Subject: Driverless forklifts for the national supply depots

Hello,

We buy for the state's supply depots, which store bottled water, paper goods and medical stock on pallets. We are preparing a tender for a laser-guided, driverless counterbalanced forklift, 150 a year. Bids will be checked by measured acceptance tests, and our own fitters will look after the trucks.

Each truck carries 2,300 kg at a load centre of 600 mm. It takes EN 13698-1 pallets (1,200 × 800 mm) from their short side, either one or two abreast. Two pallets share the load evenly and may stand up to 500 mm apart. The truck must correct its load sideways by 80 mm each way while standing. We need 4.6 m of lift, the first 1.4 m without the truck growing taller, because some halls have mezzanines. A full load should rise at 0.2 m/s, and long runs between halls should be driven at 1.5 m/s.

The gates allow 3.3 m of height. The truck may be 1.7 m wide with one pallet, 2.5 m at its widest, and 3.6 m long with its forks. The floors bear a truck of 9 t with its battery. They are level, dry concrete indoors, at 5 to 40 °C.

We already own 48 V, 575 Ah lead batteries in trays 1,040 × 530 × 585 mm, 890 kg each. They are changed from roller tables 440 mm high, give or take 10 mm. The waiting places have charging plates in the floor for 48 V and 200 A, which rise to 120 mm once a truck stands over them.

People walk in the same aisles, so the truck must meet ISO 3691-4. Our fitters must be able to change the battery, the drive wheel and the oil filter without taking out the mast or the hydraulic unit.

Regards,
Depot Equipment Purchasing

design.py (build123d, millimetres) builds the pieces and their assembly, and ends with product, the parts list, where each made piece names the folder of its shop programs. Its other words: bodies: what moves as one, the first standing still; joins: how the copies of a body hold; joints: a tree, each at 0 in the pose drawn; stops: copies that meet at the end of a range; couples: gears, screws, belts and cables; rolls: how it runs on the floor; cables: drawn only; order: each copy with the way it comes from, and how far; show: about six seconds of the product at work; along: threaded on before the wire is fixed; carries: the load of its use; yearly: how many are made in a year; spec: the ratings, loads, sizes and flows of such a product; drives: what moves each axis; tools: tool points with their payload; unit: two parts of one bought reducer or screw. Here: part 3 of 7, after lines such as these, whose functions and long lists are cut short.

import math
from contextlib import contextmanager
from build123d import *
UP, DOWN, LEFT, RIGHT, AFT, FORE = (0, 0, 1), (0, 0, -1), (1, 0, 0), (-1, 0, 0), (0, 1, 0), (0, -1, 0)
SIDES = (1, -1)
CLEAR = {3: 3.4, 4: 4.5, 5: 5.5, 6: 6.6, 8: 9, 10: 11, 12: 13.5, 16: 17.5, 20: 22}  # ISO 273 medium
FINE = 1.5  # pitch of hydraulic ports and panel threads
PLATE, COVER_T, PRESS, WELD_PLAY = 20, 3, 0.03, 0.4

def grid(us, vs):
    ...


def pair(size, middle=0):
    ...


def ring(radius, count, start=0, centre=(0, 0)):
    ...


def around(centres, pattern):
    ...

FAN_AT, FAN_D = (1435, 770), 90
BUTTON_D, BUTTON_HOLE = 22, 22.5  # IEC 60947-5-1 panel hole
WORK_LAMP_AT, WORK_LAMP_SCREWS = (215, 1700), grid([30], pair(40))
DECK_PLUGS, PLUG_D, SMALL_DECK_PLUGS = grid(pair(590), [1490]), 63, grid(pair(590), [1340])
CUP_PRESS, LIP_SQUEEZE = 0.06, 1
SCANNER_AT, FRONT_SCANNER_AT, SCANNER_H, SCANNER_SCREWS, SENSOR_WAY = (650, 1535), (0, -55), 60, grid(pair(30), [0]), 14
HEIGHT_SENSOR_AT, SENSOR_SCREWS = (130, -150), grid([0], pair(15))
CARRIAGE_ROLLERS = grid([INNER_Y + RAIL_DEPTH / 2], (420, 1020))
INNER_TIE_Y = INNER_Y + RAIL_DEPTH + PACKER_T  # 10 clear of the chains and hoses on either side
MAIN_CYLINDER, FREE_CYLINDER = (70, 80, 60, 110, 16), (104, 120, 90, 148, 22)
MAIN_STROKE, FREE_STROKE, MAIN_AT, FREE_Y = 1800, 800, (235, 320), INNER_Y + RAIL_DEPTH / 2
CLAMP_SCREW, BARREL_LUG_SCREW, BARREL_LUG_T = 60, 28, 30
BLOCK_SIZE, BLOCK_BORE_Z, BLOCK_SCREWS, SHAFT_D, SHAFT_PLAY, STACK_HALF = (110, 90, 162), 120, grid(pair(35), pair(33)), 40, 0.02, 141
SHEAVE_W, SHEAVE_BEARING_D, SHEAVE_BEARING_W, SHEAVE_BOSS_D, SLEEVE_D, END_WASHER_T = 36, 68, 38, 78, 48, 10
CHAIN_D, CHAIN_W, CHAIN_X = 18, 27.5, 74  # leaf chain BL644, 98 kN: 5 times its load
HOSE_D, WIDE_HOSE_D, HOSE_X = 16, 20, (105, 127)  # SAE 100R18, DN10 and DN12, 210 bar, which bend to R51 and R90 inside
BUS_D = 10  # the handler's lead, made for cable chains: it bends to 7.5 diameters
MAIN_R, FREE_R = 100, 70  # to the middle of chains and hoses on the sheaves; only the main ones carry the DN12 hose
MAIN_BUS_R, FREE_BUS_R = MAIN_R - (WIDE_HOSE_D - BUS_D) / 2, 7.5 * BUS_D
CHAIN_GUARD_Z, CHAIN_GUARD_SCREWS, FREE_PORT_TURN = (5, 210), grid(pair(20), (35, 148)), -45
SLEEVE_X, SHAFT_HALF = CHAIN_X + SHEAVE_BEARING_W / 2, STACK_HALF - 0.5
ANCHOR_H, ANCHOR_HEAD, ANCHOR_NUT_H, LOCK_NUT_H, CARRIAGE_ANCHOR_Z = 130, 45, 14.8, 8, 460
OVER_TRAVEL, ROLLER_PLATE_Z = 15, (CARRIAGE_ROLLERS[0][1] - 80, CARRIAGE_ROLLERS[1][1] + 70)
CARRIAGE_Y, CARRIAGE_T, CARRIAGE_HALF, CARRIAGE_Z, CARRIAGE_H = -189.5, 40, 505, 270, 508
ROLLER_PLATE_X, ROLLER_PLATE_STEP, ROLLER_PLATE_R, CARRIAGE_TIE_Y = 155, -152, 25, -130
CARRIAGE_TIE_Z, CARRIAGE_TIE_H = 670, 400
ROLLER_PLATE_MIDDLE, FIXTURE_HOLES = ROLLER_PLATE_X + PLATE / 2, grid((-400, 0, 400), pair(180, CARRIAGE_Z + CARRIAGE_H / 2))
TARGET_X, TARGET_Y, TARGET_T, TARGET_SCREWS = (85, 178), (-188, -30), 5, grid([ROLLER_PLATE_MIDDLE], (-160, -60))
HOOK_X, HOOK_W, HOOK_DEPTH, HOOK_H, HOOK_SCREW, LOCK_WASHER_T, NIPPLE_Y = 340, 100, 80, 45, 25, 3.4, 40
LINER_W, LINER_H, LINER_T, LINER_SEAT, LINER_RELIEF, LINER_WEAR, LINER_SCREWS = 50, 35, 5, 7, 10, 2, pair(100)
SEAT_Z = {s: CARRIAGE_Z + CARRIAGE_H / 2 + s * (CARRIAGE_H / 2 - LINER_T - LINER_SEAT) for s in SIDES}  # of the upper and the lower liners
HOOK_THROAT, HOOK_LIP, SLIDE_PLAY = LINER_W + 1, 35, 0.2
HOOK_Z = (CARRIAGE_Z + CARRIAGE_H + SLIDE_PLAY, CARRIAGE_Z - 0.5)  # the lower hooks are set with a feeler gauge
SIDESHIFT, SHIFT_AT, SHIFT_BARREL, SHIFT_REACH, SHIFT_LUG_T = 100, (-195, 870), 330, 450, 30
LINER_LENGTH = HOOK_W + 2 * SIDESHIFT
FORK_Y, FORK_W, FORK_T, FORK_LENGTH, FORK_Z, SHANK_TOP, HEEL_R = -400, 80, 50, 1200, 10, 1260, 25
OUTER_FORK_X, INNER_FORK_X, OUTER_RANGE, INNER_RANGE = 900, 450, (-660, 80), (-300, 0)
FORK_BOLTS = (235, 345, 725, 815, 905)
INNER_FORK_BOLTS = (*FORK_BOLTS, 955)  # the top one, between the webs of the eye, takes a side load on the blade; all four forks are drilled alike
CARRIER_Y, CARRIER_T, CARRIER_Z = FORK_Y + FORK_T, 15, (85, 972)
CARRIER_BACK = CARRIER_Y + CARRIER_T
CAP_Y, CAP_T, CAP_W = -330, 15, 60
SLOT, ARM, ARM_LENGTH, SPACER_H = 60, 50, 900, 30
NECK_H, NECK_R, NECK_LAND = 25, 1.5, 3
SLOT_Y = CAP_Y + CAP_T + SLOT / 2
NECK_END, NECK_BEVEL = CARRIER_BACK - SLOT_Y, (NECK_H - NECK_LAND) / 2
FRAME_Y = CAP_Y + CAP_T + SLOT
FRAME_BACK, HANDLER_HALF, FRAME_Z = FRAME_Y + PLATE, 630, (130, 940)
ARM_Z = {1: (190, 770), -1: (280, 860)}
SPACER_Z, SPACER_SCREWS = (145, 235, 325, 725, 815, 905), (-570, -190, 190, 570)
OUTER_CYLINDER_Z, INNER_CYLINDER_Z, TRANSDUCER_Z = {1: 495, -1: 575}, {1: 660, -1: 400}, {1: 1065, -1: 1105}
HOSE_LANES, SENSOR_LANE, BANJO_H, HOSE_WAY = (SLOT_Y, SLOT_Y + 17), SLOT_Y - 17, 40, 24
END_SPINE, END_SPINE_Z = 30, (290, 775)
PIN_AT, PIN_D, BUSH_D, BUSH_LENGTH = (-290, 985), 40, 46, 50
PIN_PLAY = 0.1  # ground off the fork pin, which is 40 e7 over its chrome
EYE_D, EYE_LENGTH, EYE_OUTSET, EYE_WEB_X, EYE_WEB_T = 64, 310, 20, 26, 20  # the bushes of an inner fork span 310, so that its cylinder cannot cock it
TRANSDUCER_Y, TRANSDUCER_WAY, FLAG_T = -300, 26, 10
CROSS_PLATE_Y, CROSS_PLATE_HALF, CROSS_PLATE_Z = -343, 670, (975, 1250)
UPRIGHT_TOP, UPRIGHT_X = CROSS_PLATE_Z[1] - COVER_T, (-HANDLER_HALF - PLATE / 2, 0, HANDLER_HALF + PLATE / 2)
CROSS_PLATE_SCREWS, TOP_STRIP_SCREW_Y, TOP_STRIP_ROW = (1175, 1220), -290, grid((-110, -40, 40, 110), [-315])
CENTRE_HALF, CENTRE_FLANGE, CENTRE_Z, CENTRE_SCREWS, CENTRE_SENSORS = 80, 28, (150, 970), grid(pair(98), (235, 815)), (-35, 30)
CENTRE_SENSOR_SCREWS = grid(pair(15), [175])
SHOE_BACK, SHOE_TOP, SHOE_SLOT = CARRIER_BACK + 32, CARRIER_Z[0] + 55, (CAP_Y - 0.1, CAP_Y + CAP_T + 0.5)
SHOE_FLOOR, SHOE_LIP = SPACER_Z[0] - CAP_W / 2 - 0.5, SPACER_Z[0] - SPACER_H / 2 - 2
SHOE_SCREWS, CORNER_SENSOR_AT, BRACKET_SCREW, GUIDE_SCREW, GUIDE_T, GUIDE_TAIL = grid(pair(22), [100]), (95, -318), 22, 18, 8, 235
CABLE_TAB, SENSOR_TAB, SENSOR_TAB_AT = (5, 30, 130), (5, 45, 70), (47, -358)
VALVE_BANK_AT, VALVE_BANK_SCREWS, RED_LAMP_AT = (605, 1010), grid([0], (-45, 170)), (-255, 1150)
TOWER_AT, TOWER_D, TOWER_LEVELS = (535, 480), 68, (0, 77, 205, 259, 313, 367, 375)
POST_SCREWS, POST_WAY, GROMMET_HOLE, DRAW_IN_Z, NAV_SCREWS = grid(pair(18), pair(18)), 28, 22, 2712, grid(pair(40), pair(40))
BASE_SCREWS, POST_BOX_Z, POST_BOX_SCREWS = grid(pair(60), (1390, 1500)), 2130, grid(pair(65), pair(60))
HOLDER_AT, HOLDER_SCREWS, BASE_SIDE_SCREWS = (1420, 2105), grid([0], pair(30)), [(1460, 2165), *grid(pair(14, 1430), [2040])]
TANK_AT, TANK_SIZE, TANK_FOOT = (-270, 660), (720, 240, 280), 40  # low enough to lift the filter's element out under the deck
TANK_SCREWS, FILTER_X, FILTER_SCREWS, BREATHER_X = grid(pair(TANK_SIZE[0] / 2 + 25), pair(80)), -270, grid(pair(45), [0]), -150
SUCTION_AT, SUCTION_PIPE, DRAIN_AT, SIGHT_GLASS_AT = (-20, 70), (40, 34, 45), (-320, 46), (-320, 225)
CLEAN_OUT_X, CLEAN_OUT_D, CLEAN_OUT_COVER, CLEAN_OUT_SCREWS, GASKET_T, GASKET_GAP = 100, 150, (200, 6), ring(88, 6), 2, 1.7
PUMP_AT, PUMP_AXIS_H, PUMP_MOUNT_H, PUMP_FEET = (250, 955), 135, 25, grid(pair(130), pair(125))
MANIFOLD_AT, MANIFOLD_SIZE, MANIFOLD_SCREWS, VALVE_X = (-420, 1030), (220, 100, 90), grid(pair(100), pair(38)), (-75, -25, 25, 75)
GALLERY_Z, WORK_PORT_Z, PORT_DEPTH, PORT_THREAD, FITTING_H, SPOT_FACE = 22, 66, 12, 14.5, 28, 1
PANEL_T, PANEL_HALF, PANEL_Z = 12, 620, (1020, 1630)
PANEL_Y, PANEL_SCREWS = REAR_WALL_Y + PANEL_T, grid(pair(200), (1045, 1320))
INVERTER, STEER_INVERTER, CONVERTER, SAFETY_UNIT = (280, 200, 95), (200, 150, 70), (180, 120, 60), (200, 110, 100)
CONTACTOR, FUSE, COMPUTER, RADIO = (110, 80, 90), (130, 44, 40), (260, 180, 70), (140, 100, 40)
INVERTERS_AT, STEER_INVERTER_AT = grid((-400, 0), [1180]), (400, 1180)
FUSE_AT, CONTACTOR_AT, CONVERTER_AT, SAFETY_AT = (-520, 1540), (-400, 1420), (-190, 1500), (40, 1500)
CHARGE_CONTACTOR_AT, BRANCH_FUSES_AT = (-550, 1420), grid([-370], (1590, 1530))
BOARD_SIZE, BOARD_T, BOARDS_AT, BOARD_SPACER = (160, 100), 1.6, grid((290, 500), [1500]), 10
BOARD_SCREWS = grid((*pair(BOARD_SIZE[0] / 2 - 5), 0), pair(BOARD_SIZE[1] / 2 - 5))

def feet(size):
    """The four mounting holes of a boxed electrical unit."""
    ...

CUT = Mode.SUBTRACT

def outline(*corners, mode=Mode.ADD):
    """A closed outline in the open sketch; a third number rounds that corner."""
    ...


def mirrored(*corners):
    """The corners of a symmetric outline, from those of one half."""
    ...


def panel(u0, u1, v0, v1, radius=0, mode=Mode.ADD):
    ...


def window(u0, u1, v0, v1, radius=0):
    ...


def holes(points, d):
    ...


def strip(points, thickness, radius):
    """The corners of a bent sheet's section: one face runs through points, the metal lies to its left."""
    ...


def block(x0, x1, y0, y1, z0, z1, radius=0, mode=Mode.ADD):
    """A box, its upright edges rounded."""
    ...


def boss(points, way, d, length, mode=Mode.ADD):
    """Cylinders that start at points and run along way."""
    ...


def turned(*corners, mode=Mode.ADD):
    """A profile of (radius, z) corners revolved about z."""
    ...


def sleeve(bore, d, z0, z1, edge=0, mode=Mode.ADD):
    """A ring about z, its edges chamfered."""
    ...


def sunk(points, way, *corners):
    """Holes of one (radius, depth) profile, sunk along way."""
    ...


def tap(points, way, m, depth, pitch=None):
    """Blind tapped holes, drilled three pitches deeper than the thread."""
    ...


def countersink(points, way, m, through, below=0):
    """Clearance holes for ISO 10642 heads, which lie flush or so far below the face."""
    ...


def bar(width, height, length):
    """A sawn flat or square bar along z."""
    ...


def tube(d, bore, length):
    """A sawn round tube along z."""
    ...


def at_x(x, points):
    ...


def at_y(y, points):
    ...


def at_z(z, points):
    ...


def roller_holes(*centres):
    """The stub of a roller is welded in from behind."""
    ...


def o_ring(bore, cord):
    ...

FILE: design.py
def make_barrel_lug():
    rear, half = INNER_TIE_Y - FREE_Y, BARREL_LUG_SCREW + 17
    with BuildPart() as part:
        with BuildSketch():
            panel(-half, half, half, rear)
            holes([(0, 0)], FREE_CYLINDER[1])
        extrude(amount=BARREL_LUG_T)
        tap([(x, rear, BARREL_LUG_T / 2) for x in pair(BARREL_LUG_SCREW)], FORE, 12, 24)
    return part.part


def fitting(m):
    """A straight stud fitting to ISO 9974-2, its thread toward -z; the ring in its collar seals on z = 0."""
    with BuildPart() as part:
        with BuildSketch(Plane.XY.offset(4)):
            RegularPolygon(0.5 * m + 3, 6, major_radius=False)
        extrude(amount=8)
        boss([(0, 0, 0)], UP, m + 5.5, 4)
        boss([(0, 0, -PORT_DEPTH)], UP, m, PORT_DEPTH + FITTING_H)
        boss([(0, 0, -PORT_DEPTH)], UP, m - 6, PORT_DEPTH + FITTING_H, CUT)
    return part.part


def make_hose_fitting():
    return fitting(16)


def make_burst_valve():
    return fitting(MAIN_CYLINDER[-1])


def make_free_lift_burst_valve():
    return fitting(FREE_CYLINDER[-1])


def make_bleed_plug():
    with BuildPart() as part:
        turned((0, 0), (6, 0), *shank(12, 10))
        key_socket(0, 9)
    return part.part


# ---------------------------------------------------------------- Sheave heads


def make_sheave_block():
    width, depth, height = BLOCK_SIZE
    with BuildPart() as part:
        block(-width / 2, width / 2, -depth / 2, depth / 2, 0, height)
        sunk([(width / 2, 0, BLOCK_BORE_Z)], RIGHT, (SHAFT_D / 2 + 1, 0), (SHAFT_D / 2, 1), (SHAFT_D / 2, width))
        boss(at_z(0, BLOCK_SCREWS), UP, CLEAR[12], height, CUT)
        tap(at_y(-depth / 2, CHAIN_GUARD_SCREWS), AFT, 6, 12)
    return part.part


def make_chain_guard():
    """Stands on the free-lift block; its wings keep slack chains between the sheaves' flanges."""
    face, leg, wing = -BLOCK_SIZE[1] / 2, CHAIN_X - SHEAVE_W / 2 - 4, -FREE_R - CHAIN_D / 2 - 3
    with BuildPart() as part:
        with BuildSketch(Plane.XY.offset(CHAIN_GUARD_Z[0])):
            outline(*strip(mirrored((CHAIN_X + SHEAVE_W / 2 - 1, wing), (leg, wing), (leg, face)), COVER_T, 4))
        extrude(amount=CHAIN_GUARD_Z[1] - CHAIN_GUARD_Z[0])
        boss(at_y(face, CHAIN_GUARD_SCREWS), FORE, CLEAR[6], COVER_T, CUT)
    return part.part


def make_sheave_shaft():
    """A slip fit, g6, in block and bearings; its end washers clamp sleeves and inner rings against the block."""
    with BuildPart() as part:
        sleeve(0, SHAFT_D - SHAFT_PLAY, -SHAFT_HALF, SHAFT_HALF, 1)
        tap([(0, 0, SHAFT_HALF)], DOWN, 12, 26)
        tap([(0, 0, -SHAFT_HALF)], UP, 12, 26)
    return part.part


def chain_sheave(radius):
    """The seat is N7; the bearing is pressed in against the lip."""
    half, tread, rim, groove = SHEAVE_W / 2, radius - CHAIN_D / 2, radius + 3, CHAIN_W / 2 + 0.75
    seat, stop, hub = (SHEAVE_BEARING_D - PRESS) / 2, SHEAVE_BEARING_W / 2 - 0.5, SHEAVE_BOSS_D / 2
    upper = [(rim - 1, half), (rim, half - 1), (rim, groove), (tread, groove)]
    with BuildPart() as part:
        turned((seat + 1, -half), (seat, 1 - half), (seat, stop), (seat - 3, stop), (seat - 3, half + 3), (hub, half + 3), (hub, half), *upper, *((r, -z) for r, z in reversed(upper)))
    return part.part


def make_chain_sheave():
    return chain_sheave(FREE_R)


def make_main_chain_sheave():
    return chain_sheave(MAIN_R)


def make_sheave_bearing_inner_ring():
    half = SHEAVE_BEARING_W / 2
    with BuildPart() as part:
        turned((SHAFT_D / 2, -half), (25, -half), (25, -13), (29, -13), (29, 13), (25, 13), (25, half), (SHAFT_D / 2, half))
    return part.part


def make_sheave_bearing_outer_ring():
    half, r = SHEAVE_BEARING_W / 2 - 0.5, SHEAVE_BEARING_D / 2
    with BuildPart() as part:
        turned((25.5, -half), (r, -half), (r, half), (25.5, half), (25.5, 13.05), (29.03, 13.05), (29.03, -13.05), (25.5, -13.05))
    return part.part

def hose_sheave(rim, *lines):
    """Drawn at its distance from the middle of the shaft; the recess clears the chain sheave's lip. lines: diameter and bend radius in each groove."""
    near, far, hole, recess = SLEEVE_X + 0.5, STACK_HALF - 0.5, SLEEVE_D / 2 + 0.08, SHEAVE_BOSS_D / 2 + 2
    grooves = [corner for x, (d, r) in zip(HOSE_X, lines) for a, b in [pair(-d / 2 - 0.5, x)] for corner in ((rim, a), (r - d / 2, a), (r - d / 2, b), (rim, b))]
    with BuildPart() as part:
        turned((recess, near), (rim, near), *grooves, (rim, far), (hole + 0.5, far), (hole, far - 0.5), (hole, near + 2.5), (hole + 0.5, near + 2), (recess, near + 2))
    return part.part


def make_hose_sheave():
    return hose_sheave(FREE_BUS_R + BUS_D / 2, (HOSE_D, FREE_R), (BUS_D, FREE_BUS_R))


def make_main_hose_sheave():
    """The wide groove's tread is 180 across; on the left it takes the handler's lead."""
    return hose_sheave(MAIN_R + 6, (HOSE_D, MAIN_R), (WIDE_HOSE_D, MAIN_R))


def make_sheave_sleeve():
    with BuildPart() as part:
        sleeve(SHAFT_D + 0.05, SLEEVE_D, 0, STACK_HALF - SLEEVE_X, 0.5)
    return part.part


def make_end_washer():
    with BuildPart() as part:
        Cylinder(28, END_WASHER_T, align=(Align.CENTER, Align.CENTER, Align.MIN))
        countersink([(0, 0, END_WASHER_T)], DOWN, 12, END_WASHER_T)
    return part.part


def make_chain_anchor():
    with BuildPart() as part:
        block(-14, 14, -CHAIN_D / 2, CHAIN_D / 2, 0, ANCHOR_HEAD)
        boss([(0, 0, 0)], DOWN, 16, ANCHOR_H)
    return part.part


# ---------------------------------------------------------------- Carriage


SEAT_ENDS = [pair(-LINER_LENGTH / 2 - SLIDE_PLAY, x) for x in pair(HOOK_X)]


def make_carriage_plate():
    """At full sideshift an upper hook pulls with up to 29 kN, 265 from a roller plate: about 100 MPa.
    The liners lie in milled seats, whose ends take their drag of up to 9 kN with 35 MPa."""
    with BuildPart() as part:
        with BuildSketch():
            panel(-CARRIAGE_HALF, CARRIAGE_HALF, SEAT_Z[-1] - LINER_SEAT, SEAT_Z[1] + LINER_SEAT)
            for s, z in SEAT_Z.items():
                for x0, x1 in SEAT_ENDS:
                    window(x0, x1, z, z + s * LINER_SEAT)
                    holes(grid((x0 + LINER_RELIEF, x1 - LINER_RELIEF), [z]), 2 * LINER_RELIEF)
            holes(FIXTURE_HOLES, CLEAR[6])
        extrude(amount=CARRIAGE_T)
        for s, z in SEAT_Z.items():
            tap([(x + u, z, CARRIAGE_T / 2) for x in pair(HOOK_X) for u in LINER_SCREWS], (0, -s, 0), 8, 18)
    return part.part


def make_carriage_liner():
    """An angle of greased bronze on its seat, y = 0. Its leg lies on the loaded face, x = 0: behind the upper edge, before the lower one.
    Only its own width runs in a hook's throat, so the plate's thickness and paint take none of the play. A lip presses it with 12 MPa at most."""
    top = LINER_SEAT + LINER_T
    with BuildPart() as part:
        with BuildSketch():
            panel(LINER_T - LINER_W, LINER_T, top - LINER_H, top)
            window(-LINER_W, 0, -LINER_H, 0)
        extrude(amount=LINER_LENGTH / 2, both=True)
        countersink([(-CARRIAGE_T / 2, top, x) for x in LINER_SCREWS], (0, -1, 0), 8, top, LINER_WEAR)
    return part.part


def roller_plate(s):
    y, (low, high) = CARRIAGE_ROLLERS[0][0], ROLLER_PLATE_Z
    step, shift_y, shift_z = ROLLER_PLATE_STEP, *SHIFT_AT
    lug = [(step, shift_z + 130), (shift_y - 32, shift_z + 35), (shift_y - 32, shift_z - 35), (step, shift_z - 80)] if s < 0 else []
    with BuildPart() as part:
        with BuildSketch():
            outline((CARRIAGE_Y, low), (y + 55, low, 30), (y + 55, high, 30), (step, high, 30), *lug, (step, 730, ROLLER_PLATE_R), (CARRIAGE_Y, 730))
            roller_holes(*CARRIAGE_ROLLERS)
            if s < 0:
                holes([SHIFT_AT], CLEAR[16])
        extrude(amount=PLATE)
        if s > 0:
            tap([(v, low, PLATE / 2) for _, v in TARGET_SCREWS], (0, 1, 0), 5, 14)
    return part.part


def make_left_roller_plate():
    return roller_plate(1)


def make_right_roller_plate():
    return roller_plate(-1)


def make_height_target():
    """Under the left roller plate. Rated load at full lift leans it 39 forward, which leaves 80 behind the beam."""
    with BuildPart() as part:
        with BuildSketch():
            panel(*TARGET_X, *TARGET_Y, 5)
        extrude(amount=TARGET_T)
        countersink(at_z(0, TARGET_SCREWS), UP, 5, TARGET_T)
    return part.part


def make_carriage_tie():
    """Braces the roller plates, from the carriage plate up to the top rollers, against the sideshift's thrust and a one-sided load."""
    return bar(2 * ROLLER_PLATE_X, CARRIAGE_TIE_H, PLATE)


def make_carriage_anchor_bar():
    strand = FREE_Y - FREE_R
    with BuildPart() as part:
        with BuildSketch():
            panel(-ROLLER_PLATE_X, ROLLER_PLATE_X, CARRIAGE_Y, strand + 22)
            holes([(0, FREE_Y)], FREE_CYLINDER[3] + 12)
            holes(grid(pair(CHAIN_X), [strand]), CLEAR[16])
        extrude(amount=PLATE)
    return part.part


def make_hook():
    """Reaches back from the handler frame at y = 0, over the carriage's edge at z = 0."""
    with BuildPart() as part:
        with BuildSketch(Plane.YZ):
            outline((0, 0), (HOOK_THROAT, 0), (HOOK_THROAT, -HOOK_LIP), (HOOK_DEPTH, -HOOK_LIP), (HOOK_DEPTH, HOOK_H), (0, HOOK_H))
        extrude(amount=HOOK_W / 2, both=True)
        boss(at_y(0, grid(pair(HOOK_SCREW), [HOOK_H / 2])), AFT, CLEAR[16], HOOK_DEPTH, CUT)
        sunk([(0, NIPPLE_Y, HOOK_H)], DOWN, (4, 0), (4, 10), (3.4, 10), (3.4, HOOK_H))  # greases the liner
    return part.part


def make_grease_nipple():
    with BuildPart() as part:
        block(-4.5, 4.5, -4.5, 4.5, 0, 12, 1)
        boss([(0, 0, 0)], DOWN, 8, 6)
        boss([(0, 4.5, 7.5)], AFT, 6.5, 8)
    return part.part


# ---------------------------------------------------------------- Handler

HOOK_SCREWS = grid([x for c in pair(HOOK_X) for x in pair(HOOK_SCREW, c)], (HOOK_Z[0] + HOOK_H / 2, HOOK_Z[1] - HOOK_H / 2))
UPRIGHT_FRONT, UPRIGHT_STEP = CAP_Y + 5, 1150
RAM_FEET_Z = {s: (OUTER_CYLINDER_Z[-s], INNER_CYLINDER_Z[-s]) for s in SIDES}  # on each end plate; a screw into the frame's edge takes the thrust beside them


def make_handler_frame():
    z0, z1 = FRAME_Z
    with BuildPart() as part:
        with BuildSketch():
            outline((-HANDLER_HALF, z0), (HANDLER_HALF, z0), (HANDLER_HALF, UPRIGHT_TOP - 20), (HANDLER_HALF - 70, UPRIGHT_TOP - 20, 10), (HANDLER_HALF - 70, z1, 20),
                    (50, z1, 20), (30, UPRIGHT_TOP - 20, 10), (-30, UPRIGHT_TOP - 20, 10), (-50, z1, 20), (-HANDLER_HALF, z1))
            for s in SIDES:
                window(s * 45, s * (HANDLER_HALF - 45), SPACER_Z[2] + 40, SPACER_Z[3] - 35, 15)
            holes(grid(SPACER_SCREWS, SPACER_Z), 12)
            holes(HOOK_SCREWS, 16)
        extrude(amount=PLATE)
        countersink(at_z(PLATE, around([VALVE_BANK_AT], VALVE_BANK_SCREWS)), DOWN, 8, PLATE)
        for s in SIDES:
            tap([(s * HANDLER_HALF, z, PLATE / 2) for z in RAM_FEET_Z[s]], (-s, 0, 0), 10, 24)
    return part.part


def make_sideshift_lug():
    y, z = SHIFT_AT
    with BuildPart() as part:
        with BuildSketch():
            outline((FRAME_BACK, z - 40), (y + 30, z - 30, 15), (y + 30, z + 30, 15), (FRAME_BACK, z + 60))
            holes([SHIFT_AT], CLEAR[16])
        extrude(amount=SHIFT_LUG_T)
    return part.part


def upright_holes():
    """The screws of the cross plate and its top strip."""
    tap([(CROSS_PLATE_Y, z, PLATE / 2) for z in CROSS_PLATE_SCREWS], LEFT, 5, 12)
    tap([(TOP_STRIP_SCREW_Y, UPRIGHT_TOP, PLATE / 2)], (0, -1, 0), 5, 12)


def upright_outline(rear, foot):
    outline((rear, foot), (rear, UPRIGHT_TOP), (CROSS_PLATE_Y, UPRIGHT_TOP), (CROSS_PLATE_Y, UPRIGHT_STEP), (UPRIGHT_FRONT, UPRIGHT_STEP - 15), (UPRIGHT_FRONT, foot))
    holes([PIN_AT], PIN_D + 0.3)


def make_centre_upright():
    with BuildPart() as part:
        with BuildSketch():
            upright_outline(FRAME_Y, FRAME_Z[1])
            holes(grid([TRANSDUCER_Y], TRANSDUCER_Z.values()), TRANSDUCER_WAY)
        extrude(amount=PLATE)
        upright_holes()
    return part.part


def handler_end(s):
    """Closes the guides; the arms, rod and sensor of its own side run out through its notches.
    On the left, made-up hoses and plugged leads go in with their ends on: through the rod's notch and three windows of 50 x 24."""
    (low, high), rod_z, notch = END_SPINE_Z, OUTER_CYLINDER_Z[s], ARM / 2 + 3
    with BuildPart() as part:
        with BuildSketch():
            upright_outline(FRAME_BACK, FRAME_Z[0] - 10)
            outline((FRAME_BACK, low), (FRAME_BACK + END_SPINE, low + END_SPINE, 20), (FRAME_BACK + END_SPINE, high - END_SPINE, 20), (FRAME_BACK, high))
            for z in ARM_Z[s]:
                window(CAP_Y - 20, FRAME_Y - 3, z - notch, z + notch, 3)
            window(CAP_Y - 20, FRAME_Y - 3, rod_z - notch, rod_z + (BANJO_H + HOSE_WAY / 2 if s > 0 else notch), 3)
            window(CAP_Y - 20, TRANSDUCER_Y + 18, TRANSDUCER_Z[s] - 18, TRANSDUCER_Z[s] + 18, 3)
            holes(grid([SLOT_Y], (*SPACER_Z, *RAM_FEET_Z[s])), CLEAR[12])
            holes(grid([FRAME_Y + PLATE / 2], RAM_FEET_Z[s]), CLEAR[10])
            holes([(TRANSDUCER_Y, TRANSDUCER_Z[-s])], CLEAR[6])
            if s < 0:
                holes([RED_LAMP_AT], 8)
            else:
                for z in (INNER_CYLINDER_Z[s], *RAM_FEET_Z[s]):
                    window(SENSOR_LANE - 8, HOSE_LANES[1] + 8, *pair(-HOSE_WAY / 2, z + BANJO_H), 8)
        extrude(amount=PLATE)
        upright_holes()
    return part.part


def make_left_handler_end():
    return handler_end(1)


def make_right_handler_end():
    return handler_end(-1)


def make_guide_spacer():
    with BuildPart() as part:
        with BuildSketch():
            Rectangle(SLOT, SPACER_H)
        extrude(amount=HANDLER_HALF, both=True)
        boss([(-SLOT / 2, 0, x) for x in SPACER_SCREWS], LEFT, CLEAR[12], SLOT, CUT)
        tap([(0, 0, HANDLER_HALF)], DOWN, 12, 24)
        tap([(0, 0, -HANDLER_HALF)], UP, 12, 24)
    return part.part


def make_guide_cap():
    with BuildPart() as part:
        with BuildSketch():
            Rectangle(CAP_T, CAP_W)
        extrude(amount=HANDLER_HALF, both=True)
        countersink([(-CAP_T / 2, 0, x) for x in SPACER_SCREWS], LEFT, 12, CAP_T)
        boss([(-CAP_T / 2, 0, x) for x in sorted({x for x, z in CENTRE_SCREWS})], LEFT, 5, CAP_T, CUT)
    return part.part


def make_guide_liner():
    """A full-length bearing of greased fabric laminate, slotted for the arm's neck; the caps back its lips.
    A loaded fork at full spread presses them with 35 MPa at the mouth, where the laminate bears 60 sliding and 300 at rest."""
    with BuildPart() as part:
        with BuildSketch():
            Rectangle(SLOT, SLOT)
            Rectangle(ARM + 2 * SLIDE_PLAY, ARM + 2 * SLIDE_PLAY, mode=CUT)
            window(-SLOT, 0, *pair(-NECK_H / 2 - 2))
        extrude(amount=HANDLER_HALF, both=True)
    return part.part


def make_fork_pin():
    half = HANDLER_HALF + PLATE
    with BuildPart() as part:
        Cylinder((PIN_D - PIN_PLAY) / 2, 2 * half)
        tap([(0, 0, half)], DOWN, 12, 26)
        tap([(0, 0, -half)], UP, 12, 26)
    return part.part


def carrier_plate(bolts):
    with BuildSketch() as face:
        panel(*pair(-FORK_W / 2), *CARRIER_Z)
        holes(grid([0], bolts), 12)
    extrude(face.sketch, CARRIER_T)


def make_outer_carrier():
    with BuildPart() as part:
        carrier_plate(FORK_BOLTS)
        tap([(x, CARRIER_Z[0], CARRIER_T / 2) for x in pair(BRACKET_SCREW)], (0, 1, 0), 6, 14)
    return part.part


def make_inner_carrier():
    with BuildPart() as part:
        carrier_plate(INNER_FORK_BOLTS)
        countersink(at_z(CARRIER_T, SHOE_SCREWS), DOWN, 8, CARRIER_T)
    return part.part


def make_arm():
    """One piece with its neck, so that no weld runs in the liner's slot. The neck's double bevel is welded through to the carrier
    and dressed flush."""
    root = -ARM / 2
    upper = [(root, NECK_H / 2), (NECK_END + NECK_BEVEL, NECK_H / 2), (NECK_END, NECK_LAND / 2)]
    with BuildPart() as part:
        add(bar(ARM, ARM, ARM_LENGTH))
        with BuildSketch():
            outline(*upper, *((x, -y) for x, y in reversed(upper)))
        extrude(amount=FORK_W)
        at_root = part.edges().filter_by_position(Axis.X, root - 0.1, root + 0.1).filter_by_position(Axis.Y, *pair(-NECK_H / 2 - 0.1))
        fillet(at_root.filter_by_position(Axis.Z, 1, FORK_W + 1), NECK_R)
    return part.part


def make_rod_lug():
    with BuildPart() as part:
        with BuildSketch():
            outline((CARRIER_BACK - SLOT_Y, -25), (23, -25, 15), (23, 25, 15), (CARRIER_BACK - SLOT_Y, 25))
            holes([(0, 0)], CLEAR[12])
        extrude(amount=PLATE)
    return part.part


def flag(s):
    """Rises behind the cross plate from an outer carrier to the rod of its position sensor."""
    z, top, front, rear = TRANSDUCER_Z[s], CARRIER_Z[1], CROSS_PLATE_Y + 2, UPRIGHT_FRONT - 3
    with BuildPart() as part:
        with BuildSketch():
            outline((front, top), (CARRIER_BACK, top), (CARRIER_BACK, top - 30), (rear, top - 30), (rear, z - 14, 5), (TRANSDUCER_Y + 14, z - 14, 5), (TRANSDUCER_Y + 14, z + 14, 5), (front, z + 14, 5))
            holes([(TRANSDUCER_Y, z)], CLEAR[6])
        extrude(amount=FLAG_T)
    return part.part


def make_left_flag():
    return flag(1)


def make_right_flag():
    return flag(-1)


def make_fork_eye():
    """A tube with a bush against a shoulder in each end."""
    half, r, seat = EYE_LENGTH / 2, EYE_D / 2, BUSH_D / 2
    upper = [(PIN_D / 2 + 1, half - BUSH_LENGTH), (seat, half - BUSH_LENGTH), (seat, half - 1), (seat + 1, half), (r - 1, half), (r, half - 1)]
    with BuildPart() as part:
        turned(*upper, *((x, -z) for x, z in reversed(upper)))
    return part.part


def make_eye_web():
    """Reaches round the eye, and ends short of the frame."""
    r, front, rear = EYE_D / 2 + 11, CARRIER_BACK - PIN_AT[0], 20
    with BuildPart() as part:
        with BuildSketch():
            outline((front, -r), (rear, -r, 8), (rear, r, 8), (front, r, r - 3))
            holes([(0, 0)], EYE_D + WELD_PLAY)
        extrude(amount=EYE_WEB_T)
    return part.part


def make_fork_bush():
    with BuildPart() as part:
        sleeve(PIN_D + 0.1, BUSH_D + CUP_PRESS, -BUSH_LENGTH, 0, 0.5)
    return part.part


def make_fork_shoe():
    """Bears on the lowest guide cap and hooks behind its edge."""
    front, rear = SHOE_SLOT
    with BuildPart() as part:
        with BuildSketch(Plane.YZ):
            outline((CARRIER_BACK, CARRIER_Z[0]), (SHOE_BACK, CARRIER_Z[0]), (SHOE_BACK, SHOE_LIP), (rear, SHOE_LIP), (rear, SHOE_FLOOR), (front, SHOE_FLOOR), (front, SHOE_TOP), (CARRIER_BACK, SHOE_TOP))
        extrude(amount=FORK_W / 2, both=True)
        boss(at_y(CARRIER_BACK, SHOE_SCREWS), AFT, 8, SHOE_BACK - CARRIER_BACK, CUT)
    return part.part


FORK_TIP, TAPER_LENGTH, POINT_LENGTH, POINT_W = 18, 450, 200, 36
SHANK_H = SHANK_TOP - FORK_Z


def make_fork():
    """The shank's face is y = 0 and the blade's underside z = 0."""
    half = FORK_W / 2
    with BuildPart() as part:
        with BuildLine(Plane.YZ) as back:
            FilletPolyline((FORK_T, SHANK_H), (FORK_T, 0), (-FORK_LENGTH, 0), radius=HEEL_R + FORK_T)
        with BuildSketch(Plane.XY.offset(SHANK_H)):
            outline(*mirrored((half, FORK_T), (half, 0, 5)))
        sweep(path=back.wire())
        with BuildSketch(Plane.YZ):
            outline((TAPER_LENGTH - FORK_LENGTH, 0), (-FORK_LENGTH, FORK_T - FORK_TIP), (-FORK_LENGTH, 0))
            outline((0, CARRIER_Z[1] - FORK_Z), (12, SHANK_H), (0, SHANK_H))  # lead-in for the load
        extrude(amount=FORK_W, both=True, mode=CUT)
        with BuildSketch():
            for s in SIDES:
                outline((s * half, POINT_LENGTH - FORK_LENGTH), (s * POINT_W / 2, -FORK_LENGTH), (s * half, -FORK_LENGTH))
        extrude(amount=FORK_T, mode=CUT)
        countersink(at_y(0, grid([0], [z - FORK_Z for z in INNER_FORK_BOLTS])), AFT, 12, FORK_T)
        tap([(x, FORK_T - 18, SHANK_H) for x in pair(GUIDE_SCREW)], DOWN, 6, 14)
    return part.part


def make_cable_guide():
    with BuildPart() as part:
        with BuildSketch():
            outline((FORK_W / 2 + 8, 16, 2), (FORK_W / 2 + 8, 95, 5), (-GUIDE_TAIL, 95, 5), (-GUIDE_TAIL, 71, 5), (-36, 71, 10), (-36, 16, 5))
            holes(grid(pair(GUIDE_SCREW), [FORK_T - 18]), CLEAR[6])
        extrude(amount=GUIDE_T)
    return part.part


def make_cable_tab():
    """Hangs from the cable guide beside the shank; the corner sensor's lead is tied to it."""
    return bar(*CABLE_TAB)


def make_sensor_tab():
    """Stands on the sensor's bracket beside the shank, and holds the lead off the pallet."""
    return bar(*SENSOR_TAB)


def make_sensor_bracket():
    (x, y), beside, front = CORNER_SENSOR_AT, FORK_W / 2 + 2, SENSOR_TAB_AT[1] - SENSOR_TAB[1] / 2 - 2
    with BuildPart() as part:
        with BuildSketch():
            outline((-35, CARRIER_Y, 4), (beside, CARRIER_Y), (beside, front, 2), (beside + 20, front, 4), (x + 30, CARRIER_Y, 4), (x + 30, y + 30, 4), (-35, y + 30, 4))
            holes(grid(pair(BRACKET_SCREW), [CARRIER_Y + CARRIER_T / 2]), CLEAR[6])
            holes(around([CORNER_SENSOR_AT], SENSOR_SCREWS), CLEAR[4])
        extrude(amount=5)
    return part.part


def make_cross_plate():
    with BuildPart() as part:
        with BuildSketch():
            panel(*pair(-CROSS_PLATE_HALF), *CROSS_PLATE_Z, 3)
            holes(grid(UPRIGHT_X, CROSS_PLATE_SCREWS), CLEAR[5])
        extrude(amount=COVER_T)
    return part.part


def make_top_strip():  # the cross plate's top flange, too long for the brake
    with BuildPart() as part:
        with BuildSketch():
            panel(*pair(-CROSS_PLATE_HALF), CROSS_PLATE_Y, FRAME_Y - 15, 2)
            holes(grid(UPRIGHT_X, [TOP_STRIP_SCREW_Y]) + TOP_STRIP_ROW, CLEAR[5])
        extrude(amount=COVER_T)
    return part.part


def make_centre_plate():
    inner = CENTRE_HALF - COVER_T
    with BuildPart() as part:
        with BuildSketch(Plane.XY.offset(CENTRE_Z[0])):
            outline(*strip(mirrored((CENTRE_HALF + CENTRE_FLANGE, CAP_Y), (inner, CAP_Y), (inner, FORK_Y + COVER_T)), COVER_T, 4))
        extrude(amount=CENTRE_Z[1] - CENTRE_Z[0])
        boss(at_y(CAP_Y, CENTRE_SCREWS), FORE, CLEAR[5], COVER_T, CUT)
        boss(at_y(FORK_Y, around(grid(CENTRE_SENSORS, [0]), CENTRE_SENSOR_SCREWS)), AFT, CLEAR[4], COVER_T, CUT)
    return part.part


# Bought rams along z from the barrel's foot: (outside, rod, screw), barrel length, stroke, stroke used as drawn, reach of the rod's end
RAM, WIDE_RAM, PROBE, RAM_WALL = (50, 25, 12), (73, 36, 16), (25, 10, 6), 5
OUTER_RAM = (RAM, 850, OUTER_RANGE[1] - OUTER_RANGE[0], -OUTER_RANGE[0], HANDLER_HALF + OUTER_FORK_X - PLATE / 2)
INNER_RAM = (RAM, 750, INNER_RANGE[1] - INNER_RANGE[0], -INNER_RANGE[0], HANDLER_HALF + INNER_FORK_X - PLATE / 2)
SHIFT_RAM = (WIDE_RAM, SHIFT_BARREL, 2 * SIDESHIFT, SIDESHIFT, SHIFT_REACH)
FORK_PROBE = (PROBE, *OUTER_RAM[1:4], HANDLER_HALF + OUTER_FORK_X - FLAG_T / 2)
RAM_HEAD, RAM_PISTON, BANJO_D, RAM_PLUG_AT, RAM_PLUG_D = 40, 30, 18, 220, 14


def ram_ports(length):
    return 75, length - 50


def ram_barrel(section, length, stroke, used, reach, sensor=False):
    outside, rod, m = section
    with BuildPart() as part:
        sleeve(0, outside, 0, length, 1)
        boss([(0, 0, length - RAM_HEAD)], DOWN, outside - 2 * RAM_WALL, stroke + RAM_PISTON, CUT)
        boss([(0, 0, length)], DOWN, rod + 0.1, RAM_HEAD, CUT)
        if section != PROBE:
            boss([(0.42 * outside, 0, z) for z in ram_ports(length)], LEFT, BANJO_D, 27)
        if sensor:  # the plug of a built-in position sensor
            boss([(outside / 2 - RAM_WALL / 2, 0, RAM_PLUG_AT)], LEFT, RAM_PLUG_D, 25)
        boss([(0, 0, 0)], UP, m, 2 * m, CUT)
    return part.part


def ram_rod(section, length, stroke, used, reach):
    outside, rod, m = section
    face, r = length - RAM_HEAD - stroke + used, outside / 2 - RAM_WALL - 0.05
    with BuildPart() as part:
        turned((0, face - RAM_PISTON), (r, face - RAM_PISTON), (r, face), (rod / 2, face), (rod / 2, reach), (0, reach))
        boss([(0, 0, reach)], DOWN, m, 2 * m, CUT)
    return part.part


def make_outer_fork_cylinder():
    return ram_barrel(*OUTER_RAM)


def make_outer_fork_rod():
    return ram_rod(*OUTER_RAM)


def make_inner_fork_cylinder():
    return ram_barrel(*INNER_RAM, sensor=True)


def make_inner_fork_rod():
    return ram_rod(*INNER_RAM)


def make_sideshift_cylinder():
    return ram_barrel(*SHIFT_RAM, sensor=True)


def make_sideshift_rod():
    return ram_rod(*SHIFT_RAM)


def make_fork_position_sensor():
    return ram_barrel(*FORK_PROBE)


def make_fork_position_rod():
    return ram_rod(*FORK_PROBE)


BANK_SECTIONS = (-180, -95, -10, 75, 160)


def make_valve_bank():
    with BuildPart() as part:
        block(-40, 40, -220, 215, 0, 80, 5)
        for y in BANK_SECTIONS:
            boss([(0, y, 80)], UP, 52, 70)
            boss([(0, y, 150)], UP, 30, 16)
        boss(at_z(0, VALVE_BANK_SCREWS), UP, 8, 18, CUT)
    return part.part


def make_warning_lamp():
    with BuildPart() as part:
        turned((0, -16), (4, -16), (4, 0), (18, 0), (18, 14), (30, 22), (30, 78, 10), (0, 78))
        for d, height in ((22, 55), (12, 85)):  # its plug
            boss([(0, 0, 48)], (0, -1, 0), d, height)
    return part.part


def pallet_sensor():
    with BuildPart() as part:
        block(-28, 28, 55, 195, 0, 52, 8)
        boss(at_z(0, CENTRE_SENSOR_SCREWS), UP, 4, 10, CUT)
        boss([(0, 90, 0)], DOWN, 36, 3)
    return part.part


def make_pallet_scanner():
    return pallet_sensor()


def make_pallet_camera():
    return pallet_sensor()


def make_distance_sensor():
    with BuildPart() as part:
        block(-28, 28, -28, 28, 0, 40, 8)
        boss([(0, 0, 40)], UP, 44, 16)
        boss(at_z(0, SENSOR_SCREWS), UP, 4, 12, CUT)
    return part.part


def make_height_sensor():
    with BuildPart() as part:
        block(-28, 28, -28, 28, 0, 14, 8)
        boss(at_z(14, ring(20, 3)), UP, 8, 4)  # three sprung screws aim it at its target
        block(-28, 28, -28, 28, 18, 48, 8)
        boss([(0, 0, 48)], UP, 44, 8)
        boss(at_z(0, SENSOR_SCREWS), UP, 4, 12, CUT)
    return part.part


# ---------------------------------------------------------------- Hydraulic unit

TANK_LID_T, TANK_LIFT, BOSS_H = 10, 15, 16


def make_tank_shell():
    length, width, height = TANK_SIZE
    with BuildPart() as part:
        with BuildSketch(Plane.YZ):
            outline(*strip([(-width / 2, TANK_LIFT), (width / 2, TANK_LIFT), (width / 2, height)], COVER_T, 4))
        extrude(amount=length / 2, both=True)
        boss(at_y(width / 2, [SUCTION_AT]), FORE, SUCTION_PIPE[0] + WELD_PLAY, COVER_T, CUT)
        boss(at_y(width / 2, [DRAIN_AT, SIGHT_GLASS_AT]), FORE, 26, COVER_T, CUT)
    return part.part


def make_tank_wall():
    with BuildPart() as part:
        with BuildSketch():
            panel(*pair(-TANK_SIZE[0] / 2), TANK_LIFT + COVER_T, TANK_SIZE[2])
        extrude(amount=COVER_T)
    return part.part


def make_tank_end():
    length, width, height = TANK_SIZE
    with BuildPart() as part:
        with BuildSketch(Plane.XZ):
            outline(*strip([(length / 2, height), (length / 2, 0), (length / 2 + TANK_FOOT, 0)], COVER_T, 4))
        extrude(amount=width / 2, both=True)
        boss(at_z(0, [p for p in TANK_SCREWS if p[0] > 0]), UP, CLEAR[8], COVER_T, CUT)
    return part.part


def make_tank_lid():
    with BuildPart() as part:
        with BuildSketch():
            Rectangle(TANK_SIZE[0] + 2 * COVER_T, TANK_SIZE[1])
            holes([(FILTER_X, 0)], 66)
            holes(around([(FILTER_X, 0)], FILTER_SCREWS), 8)
            holes([(BREATHER_X, 0)], 24)
            holes([(CLEAN_OUT_X, 0)], CLEAN_OUT_D)
            holes(around([(CLEAN_OUT_X, 0)], CLEAN_OUT_SCREWS), 6)
        extrude(amount=TANK_LID_T)
    return part.part


def make_tank_boss():
    with BuildPart() as part:
        turned((12, 0), (22.5, 0), (22.5, BOSS_H - 1), (21.5, BOSS_H), (12, BOSS_H))
    return part.part


def make_suction_pipe():
    return tube(*SUCTION_PIPE)


def screw_plug(m):
    """DIN 908, its thread toward -z."""
    with BuildPart() as part:
        turned((0, -PORT_DEPTH), (m / 2, -PORT_DEPTH), (m / 2, 0), (m / 2 + 2.5, 0), (m / 2 + 2.5, 4), (0, 4))
        key_socket(4, 16)
    return part.part


def make_drain_plug():
    return screw_plug(24)


def make_sight_glass():
    with BuildPart() as part:
        with BuildSketch():
            RegularPolygon(15, 6, major_radius=False)
        extrude(amount=9)
        boss([(0, 0, 0)], DOWN, 24, PORT_DEPTH)
        boss([(0, 0, 9)], DOWN, 19, 2, CUT)
    return part.part


def make_clean_out_cover():
    with BuildPart() as part:
        with BuildSketch():
            Circle(CLEAN_OUT_COVER[0] / 2)
            holes(CLEAN_OUT_SCREWS, CLEAR[6])
        extrude(amount=CLEAN_OUT_COVER[1])
    return part.part


def make_clean_out_gasket():
    with BuildPart() as part:
        add(tube(CLEAN_OUT_COVER[0], CLEAN_OUT_D, GASKET_T))
        boss(at_z(0, CLEAN_OUT_SCREWS), UP, CLEAR[6], GASKET_T, CUT)
    return part.part


def make_return_filter():
    with BuildPart() as part:
        block(-56, 56, -36, 36, 0, 10, 12)
        turned((0, -200), (32, -200), (32, 0), (34, 10), (34, 70, 6), (0, 70))
        boss([(0, 25, 40)], AFT, 32, 33)
        boss([(0, -30, 40)], FORE, 26, 28)
        boss(at_z(0, FILTER_SCREWS), UP, CLEAR[8], 10, CUT)
    return part.part


def make_breather():
    with BuildPart() as part:
        turned((0, -14), (12, -14), (12, 0), (18, 0), (18, 12), (30, 12), (30, 50, 8), (0, 50))
    return part.part


PUMP_FLANGE, PUMP_BOLTS = 200, grid([0], pair(53.2))  # SAE J744 A, two bolts
PUMP_SEAT = [(-PUMP_FLANGE, y, PUMP_AXIS_H) for _, y in PUMP_BOLTS]


def make_pump_motor():
    with BuildPart() as part:
        boss([(-PUMP_FLANGE, 0, PUMP_AXIS_H)], LEFT, 200, 2 * PUMP_FLANGE)
        for x in (-PUMP_FLANGE, *range(-140, 141, 35), PUMP_FLANGE - 30):
            boss([(x, 0, PUMP_AXIS_H)], LEFT, 220, 30 if abs(x) > 150 else 8)  # end shields and fins
        for x in pair(PUMP_FEET[0][0]):
            block(x - 22, x + 22, -145, 145, 0, 12, 8)
            block(x - 8, x + 8, -70, 70, 12, 70)
        block(40, 160, -45, 45, PUMP_AXIS_H + 85, PUMP_AXIS_H + 140, 6)  # terminal box
        boss(at_z(0, PUMP_FEET), UP, CLEAR[10], 12, CUT)
        boss(PUMP_SEAT, LEFT, 10, 22, CUT)
        boss([(-PUMP_FLANGE, 0, PUMP_AXIS_H)], LEFT, 82.6, 8, CUT)  # SAE A pilot
    return part.part


def make_gear_pump():
    with BuildPart() as part:
        block(-48, 48, -65, 65, 0, 14, 20)
        block(-48, 48, -42, 42, 14, 130, 18)
        boss([(0, 0, 0)], DOWN, 82.5, 6)
        boss([(-48, 0, 80)], RIGHT, 26, 22)  # pressure
        boss([(0, 0, 130)], UP, SUCTION_PIPE[0], 22)  # suction
        boss(at_z(0, PUMP_BOLTS), UP, CLEAR[10], 14, CUT)
    return part.part


def make_rubber_mount():
    with BuildPart() as part:
        turned((0, -10), (5, -10), (5, 0), (25, 0), (25, PUMP_MOUNT_H), (5, PUMP_MOUNT_H), (5, PUMP_MOUNT_H - 15), (0, PUMP_MOUNT_H - 15))
    return part.part


# Cartridge cavities to ISO 7789, 22-01: thread, depth of its core, the reamed land for the nose's seal, its depth, and the drill below it
CAVITY_M, CAVITY_CORE_DEPTH, LAND_D, LAND_DEPTH, NOSE_DRILL, LEAD_IN_D = 22, 34, 19, 48, 18.5, 19.8
NOSE_SEAL_Z, NOSE_SEAL_D, NOSE_SEAL_CORD, PORT_CORE_DEPTH = -41, 16.2, 1.8, 19
MANIFOLD_END, MANIFOLD_FRONT = MANIFOLD_SIZE[0] / 2, -MANIFOLD_SIZE[1] / 2
# The lift's load check is screwed into the pump's gallery, past the handler's cavity: depths of the inlet's bore, its thread and its flat seat, and the bore beyond
CHECK_M, INLET_DEPTH, CHECK_THREAD_DEPTH, CHECK_SEAT, GALLERY_D = 22, 48, 65, 70, 16.5
CHECK_NOSE, CHECK_H = 7.5, 18
# Ports to ISO 9974-1: what is screwed in, mouth, the way it looks, thread, bore and its depth
MANIFOLD_PORTS = [
    ("Inlet fitting", (MANIFOLD_END, 0, GALLERY_Z), LEFT, 26, 26 - FINE, INLET_DEPTH),
    ("Return fitting", (sum(VALVE_X[:2]) / 2, MANIFOLD_FRONT, GALLERY_Z), FORE, 26, 20, -MANIFOLD_FRONT),
    ("Pressure sensor", (-MANIFOLD_END, 0, WORK_PORT_Z), RIGHT, 18, 16.5, MANIFOLD_END + VALVE_X[2] - 5),
    ("Gallery plug", (-MANIFOLD_END, 0, GALLERY_Z), RIGHT, 22, 20.5, MANIFOLD_END + VALVE_X[1]),
    *((piece, (x, MANIFOLD_FRONT, WORK_PORT_Z), FORE, m, 14.5, -MANIFOLD_FRONT)
      for x, (piece, m) in zip(VALVE_X, (("Hose fitting", 16), ("Hose fitting", 16), ("Wide hose fitting", 22), ("Hose fitting", 16))))]


def spot_face(m):
    return m + 7

def threaded_mouth(m, core_depth, bore):
    """The (radius, depth) corners of spot face, thread and core, down to where the next drill takes over."""
    core, thread = (m - FINE) / 2, SPOT_FACE + PORT_THREAD
    corners = [(spot_face(m) / 2, 0), (spot_face(m) / 2, SPOT_FACE), (m / 2, SPOT_FACE), (m / 2, thread), (core, thread)]
    return corners + ([(core, core_depth), (bore / 2, core_depth + 0.6 * (core - bore / 2))] if bore < 2 * core else [])


def make_lift_manifold():
    """From -x: manual lowering, lowering, lift, handler. The first two join the lift gallery above to the tank gallery below;
    the pump's gallery feeds the handler valve, and beyond the load check the lift valve, so that a raised load can drive neither pump nor handler.
    The first three ports in front go to the lift cylinders, the fourth to the handler."""
    length, width, height = MANIFOLD_SIZE
    mouth, floor = threaded_mouth(CAVITY_M, CAVITY_CORE_DEPTH, LEAD_IN_D), height - GALLERY_Z
    land = mouth[-1][1] + (LEAD_IN_D - LAND_D) / 2 / math.tan(math.radians(30))
    with BuildPart() as part:
        block(-length / 2, length / 2, -width / 2, width / 2, 0, height)
        sunk(at_z(height, grid(VALVE_X, [0])), DOWN, *mouth, (LAND_D / 2, land), (LAND_D / 2, LAND_DEPTH), (NOSE_DRILL / 2, LAND_DEPTH), (NOSE_DRILL / 2, floor), (0, floor + 0.3 * NOSE_DRILL))
        for _, point, way, m, bore, depth in MANIFOLD_PORTS:
            sunk([point], -Vector(way), *threaded_mouth(m, PORT_CORE_DEPTH, bore), (bore / 2, depth), (0, depth + 0.3 * bore))
        thread, core, bore, depth = CHECK_M / 2, (CHECK_M - FINE) / 2, GALLERY_D / 2, MANIFOLD_END - VALVE_X[2]
        sunk([MANIFOLD_PORTS[0][1]], RIGHT, (thread, 0), (thread, CHECK_THREAD_DEPTH), (core, CHECK_THREAD_DEPTH), (core, CHECK_SEAT), (bore, CHECK_SEAT), (bore, depth), (0, depth + 0.6 * bore))
        boss(at_z(0, MANIFOLD_SCREWS), UP, CLEAR[8], height, CUT)
    return part.part


def cartridge(*head):
    """A seat valve: a ring under its head seals on z = 0, the O-ring on its nose parts the two galleries."""
    nose, floor, r, (upper, lower) = LAND_D / 2 - 0.03, NOSE_SEAL_D / 2, CAVITY_M / 2, pair(1.2, NOSE_SEAL_Z)
    with BuildPart() as part:
        turned((0, -46), (nose - 0.5, -46), (nose, -45.5), (nose, lower), (floor, lower), (floor, upper), (nose, upper), (nose, -35), (7, -33), (7, -14), (r - 1, -14), (r - 1, -PORT_DEPTH),
               (r, -PORT_DEPTH), (r, 0), (14, 0), (14, 14), *head, (0, head[-1][1]))
    return part.part


SOLENOID = ((21, 14), (21, 68), (9, 68), (9, 78))


def make_cartridge_valve():
    return cartridge(*SOLENOID)


def make_lowering_valve():
    return cartridge(*SOLENOID)


def make_manual_lowering_valve():
    return cartridge((6, 14), (6, 30), (16, 30), (16, 42, 3))


def make_cartridge_seal():
    return o_ring(NOSE_SEAL_D, NOSE_SEAL_CORD)


def make_check_valve():
    """A screw-in insert; the ring in its nose seals on the seat, z = 0."""
    r, nose = CHECK_M / 2, (CHECK_M - FINE) / 2 - 0.15
    with BuildPart() as part:
        turned((5, 0), (nose, 0), (nose, CHECK_NOSE), (r, CHECK_NOSE), (r, CHECK_H), (5, CHECK_H))
        key_socket(CHECK_H, 18)
    return part.part


def make_inlet_fitting():
    return fitting(26)


def make_wide_hose_fitting():
    return fitting(22)


def make_return_fitting():
    return fitting(26)


def make_gallery_plug():
    return screw_plug(22)


PRESSURE_SENSOR_H = 55


def make_pressure_sensor():
    with BuildPart() as part:
        turned((0, -PORT_DEPTH), (9, -PORT_DEPTH), (9, 0), (12, 0), (12, 42), (6, 45), (6, PRESSURE_SENSOR_H), (0, PRESSURE_SENSOR_H))
    return part.part


# ---------------------------------------------------------------- Electrics


def make_cooling_plate():
    with BuildPart() as part:
        with BuildSketch():
            panel(-PANEL_HALF, PANEL_HALF, *PANEL_Z, 10)
            holes(PANEL_SCREWS, CLEAR[8])
            for centres, size in ((INVERTERS_AT, INVERTER), ([STEER_INVERTER_AT], STEER_INVERTER), ([CONVERTER_AT], CONVERTER), ([SAFETY_AT], SAFETY_UNIT),
                                  ([CONTACTOR_AT, CHARGE_CONTACTOR_AT], CONTACTOR), ([FUSE_AT, *BRANCH_FUSES_AT], FUSE)):
                holes(around(centres, feet(size)), 5)
            holes(around(BOARDS_AT, BOARD_SCREWS), 3)
        extrude(amount=PANEL_T)
    return part.part


UNIT_FOOT_T, STUD_H = 6, 16


def studs(size, count):
    """The power terminals of a boxed unit, in a row on its face."""
    return [((k - (count - 1) / 2) * (size[0] - 50) / max(count - 1, 1.5), 0) for k in range(count)]


def boxed_unit(size, terminals=0):
    width, height, depth = size
    with BuildPart() as part:
        block(-width / 2, width / 2, -height / 2, height / 2, 0, UNIT_FOOT_T, 4)
        block(17 - width / 2, width / 2 - 17, -height / 2, height / 2, UNIT_FOOT_T, depth, 6)
        if terminals:
            boss(at_z(depth, studs(size, terminals)), UP, 16, STUD_H)
        boss(at_z(0, feet(size)), UP, CLEAR[5], UNIT_FOOT_T, CUT)
    return part.part


def make_inverter():
    return boxed_unit(INVERTER, 5)


def make_steering_inverter():
    return boxed_unit(STEER_INVERTER, 5)


def make_converter():
    return boxed_unit(CONVERTER, 4)


def make_safety_controller():
    return boxed_unit(SAFETY_UNIT)


def make_contactor():
    return boxed_unit(CONTACTOR, 2)


def make_branch_fuse():
    return boxed_unit(FUSE, 2)


def make_main_fuse():
    return boxed_unit(FUSE, 2)


def make_charge_fuse():
    return boxed_unit(FUSE, 2)


def make_vehicle_computer():
    return boxed_unit(COMPUTER)


def make_radio():
    return boxed_unit(RADIO)


def make_output_board():
    with BuildPart() as part:
        with BuildSketch():
            Rectangle(*BOARD_SIZE)
            holes(BOARD_SCREWS, 3.2)
        extrude(amount=BOARD_T)
    return part.part


def make_board_spacer():
    with BuildPart() as part:
        with BuildSketch():
            RegularPolygon(2.75, 6, major_radius=False)
        extrude(amount=BOARD_SPACER)
        boss([(0, 0, 0)], DOWN, 3, 6)
        boss([(0, 0, BOARD_SPACER)], DOWN, 3, 7, CUT)
    return part.part


def make_scanner():
    with BuildPart() as part:
        block(-50, 50, -50, 50, 0, SCANNER_H, 34)
        chamfer(part.faces().sort_by(Axis.Z)[-1].edges(), 6)
        turned((0, SCANNER_H), (33, SCANNER_H), (39, SCANNER_H + 22), (39, SCANNER_H + 28, 2), (0, SCANNER_H + 28))  # optics
        boss(at_z(0, SCANNER_SCREWS), UP, 5, 12, CUT)
    return part.part


NAV_H = 177


def make_navigation_scanner():
    with BuildPart() as part:
        block(-50, 50, -50, 50, 0, 30, 8)
        block(-46, 46, -46, 46, 30, NAV_H - 18, 14)
        block(-48, 48, -48, 48, NAV_H - 18, NAV_H, 14)
        boss(at_z(0, NAV_SCREWS), UP, 5, 12, CUT)
    return part.part


def make_beacon():
    with BuildPart() as part:
        turned((0, 0), (30, 0), (28, 52, 6), (0, 52))
    return part.part


def make_spot_lamp():
    with BuildPart() as part:
        turned((0, 14), (4, 14), (4, 0), (24, 0), (24, 6), (42, 16), (42, 55, 4), (34, 55), (30, 50), (0, 50))
    return part.part


def make_work_lamp():
    with BuildPart() as part:
        block(-50, 15, -58, 58, 0, 56, 5)
        block(10, 42, -52, 52, 0, 6, 5)
        boss(at_x(-50, grid(pair(28), [30])), RIGHT, 46, 8)
        boss(at_z(0, WORK_LAMP_SCREWS), UP, CLEAR[6], 6, CUT)
    return part.part


def make_pendant_holder():
    with BuildPart() as part:
        block(-40, 40, -55, 55, 0, 95, 6)
        block(-36, 36, -51, 60, 4, 91, mode=CUT)
        sunk(at_z(95, HOLDER_SCREWS), DOWN, (6, 0), (6, 91), (CLEAR[5] / 2, 91), (CLEAR[5] / 2, 95))
    return part.part


def make_post_box():
    with BuildPart() as part:
        block(-100, 100, -80, 80, 0, 65, 10)
        fillet(part.faces().sort_by(Axis.Z)[-1].edges(), 6)
        sunk(at_z(65, POST_BOX_SCREWS), DOWN, (6, 0), (6, 59), (CLEAR[5] / 2, 59), (CLEAR[5] / 2, 65))
    return part.part


PANEL_THREAD = 24


def panel_part(d, *head):
    """A part with a threaded barrel for a panel hole at z = 0; head is its profile above the panel."""
    with BuildPart() as part:
        turned((0, -PANEL_THREAD), (d / 2, -PANEL_THREAD), (d / 2, 0), *head, (0, head[-1][1]))
    return part.part


def push_button():
    return panel_part(BUTTON_D, (16, 0), (16, 10, 2), (12, 10), (12, 14, 2))


def ring_nut(d):
    with BuildPart() as part:
        with BuildSketch():
            RegularPolygon(d / 2 + 4, 8, major_radius=False)
            Circle(d / 2, mode=CUT)
        extrude(amount=6)
    return part.part


def make_stop_button():
    return panel_part(BUTTON_D, (16, 0), (16, 12), (11, 12), (11, 24), (24, 26), (24, 42, 9))


def make_green_button():
    return push_button()


def make_blue_button():
    return push_button()


def make_white_button():
    return push_button()


def make_key_switch():
    with BuildPart() as part:
        add(panel_part(BUTTON_D, (16, 0), (16, 18, 2)))
        block(-1.5, 1.5, -12, 12, 18, 44)
    return part.part


def make_pendant_socket():
    return panel_part(BUTTON_D, (18, 0), (18, 12, 3))


def make_horn():
    return panel_part(BUTTON_D, (40, 0), (40, 22, 6), (26, 22), (18, 12))


def make_antenna():
    return panel_part(BUTTON_D, (17, 0), (17, 9, 4))


def make_button_nut():
    return ring_nut(BUTTON_D)


def grille(radius):
    """A round cover with three ring slots."""
    slots = [c for r in (0.8, 0.6, 0.4) for c in ((r * radius, 7), (r * radius, 4), (r * radius - 5, 4), (r * radius - 5, 7))]
    return panel_part(FAN_D, (radius, 0), (radius, 7, 3), *slots)


def make_fan():
    return grille(56)


def make_speaker():
    return grille(67)


def make_fan_nut():
    return ring_nut(FAN_D)


def make_deck_plug():
    return panel_part(PLUG_D, (40, 0), (40, 4, 2))


def make_small_deck_plug():
    return panel_part(BUTTON_D, (20, 0), (20, 3, 2))


def make_deck_plug_nut():
    return ring_nut(PLUG_D)


def make_tower_foot():
    with BuildPart() as part:
        block(-30, 30, -30, 30, 0, TOWER_LEVELS[1], 6)
        boss([(0, 0, 0)], DOWN, BUTTON_D, PANEL_THREAD)
    return part.part


def tower_tier(k):
    with BuildPart() as part:
        sleeve(0, TOWER_D, 0, TOWER_LEVELS[k + 1] - TOWER_LEVELS[k], 1.5)
    return part.part


def make_tower_base():
    return tower_tier(1)


def make_tower_amber_lamp():
    return tower_tier(2)


def make_tower_green_lamp():
    return tower_tier(3)


def make_tower_red_lamp():
    return tower_tier(4)


def make_tower_cap():
    return tower_tier(5)
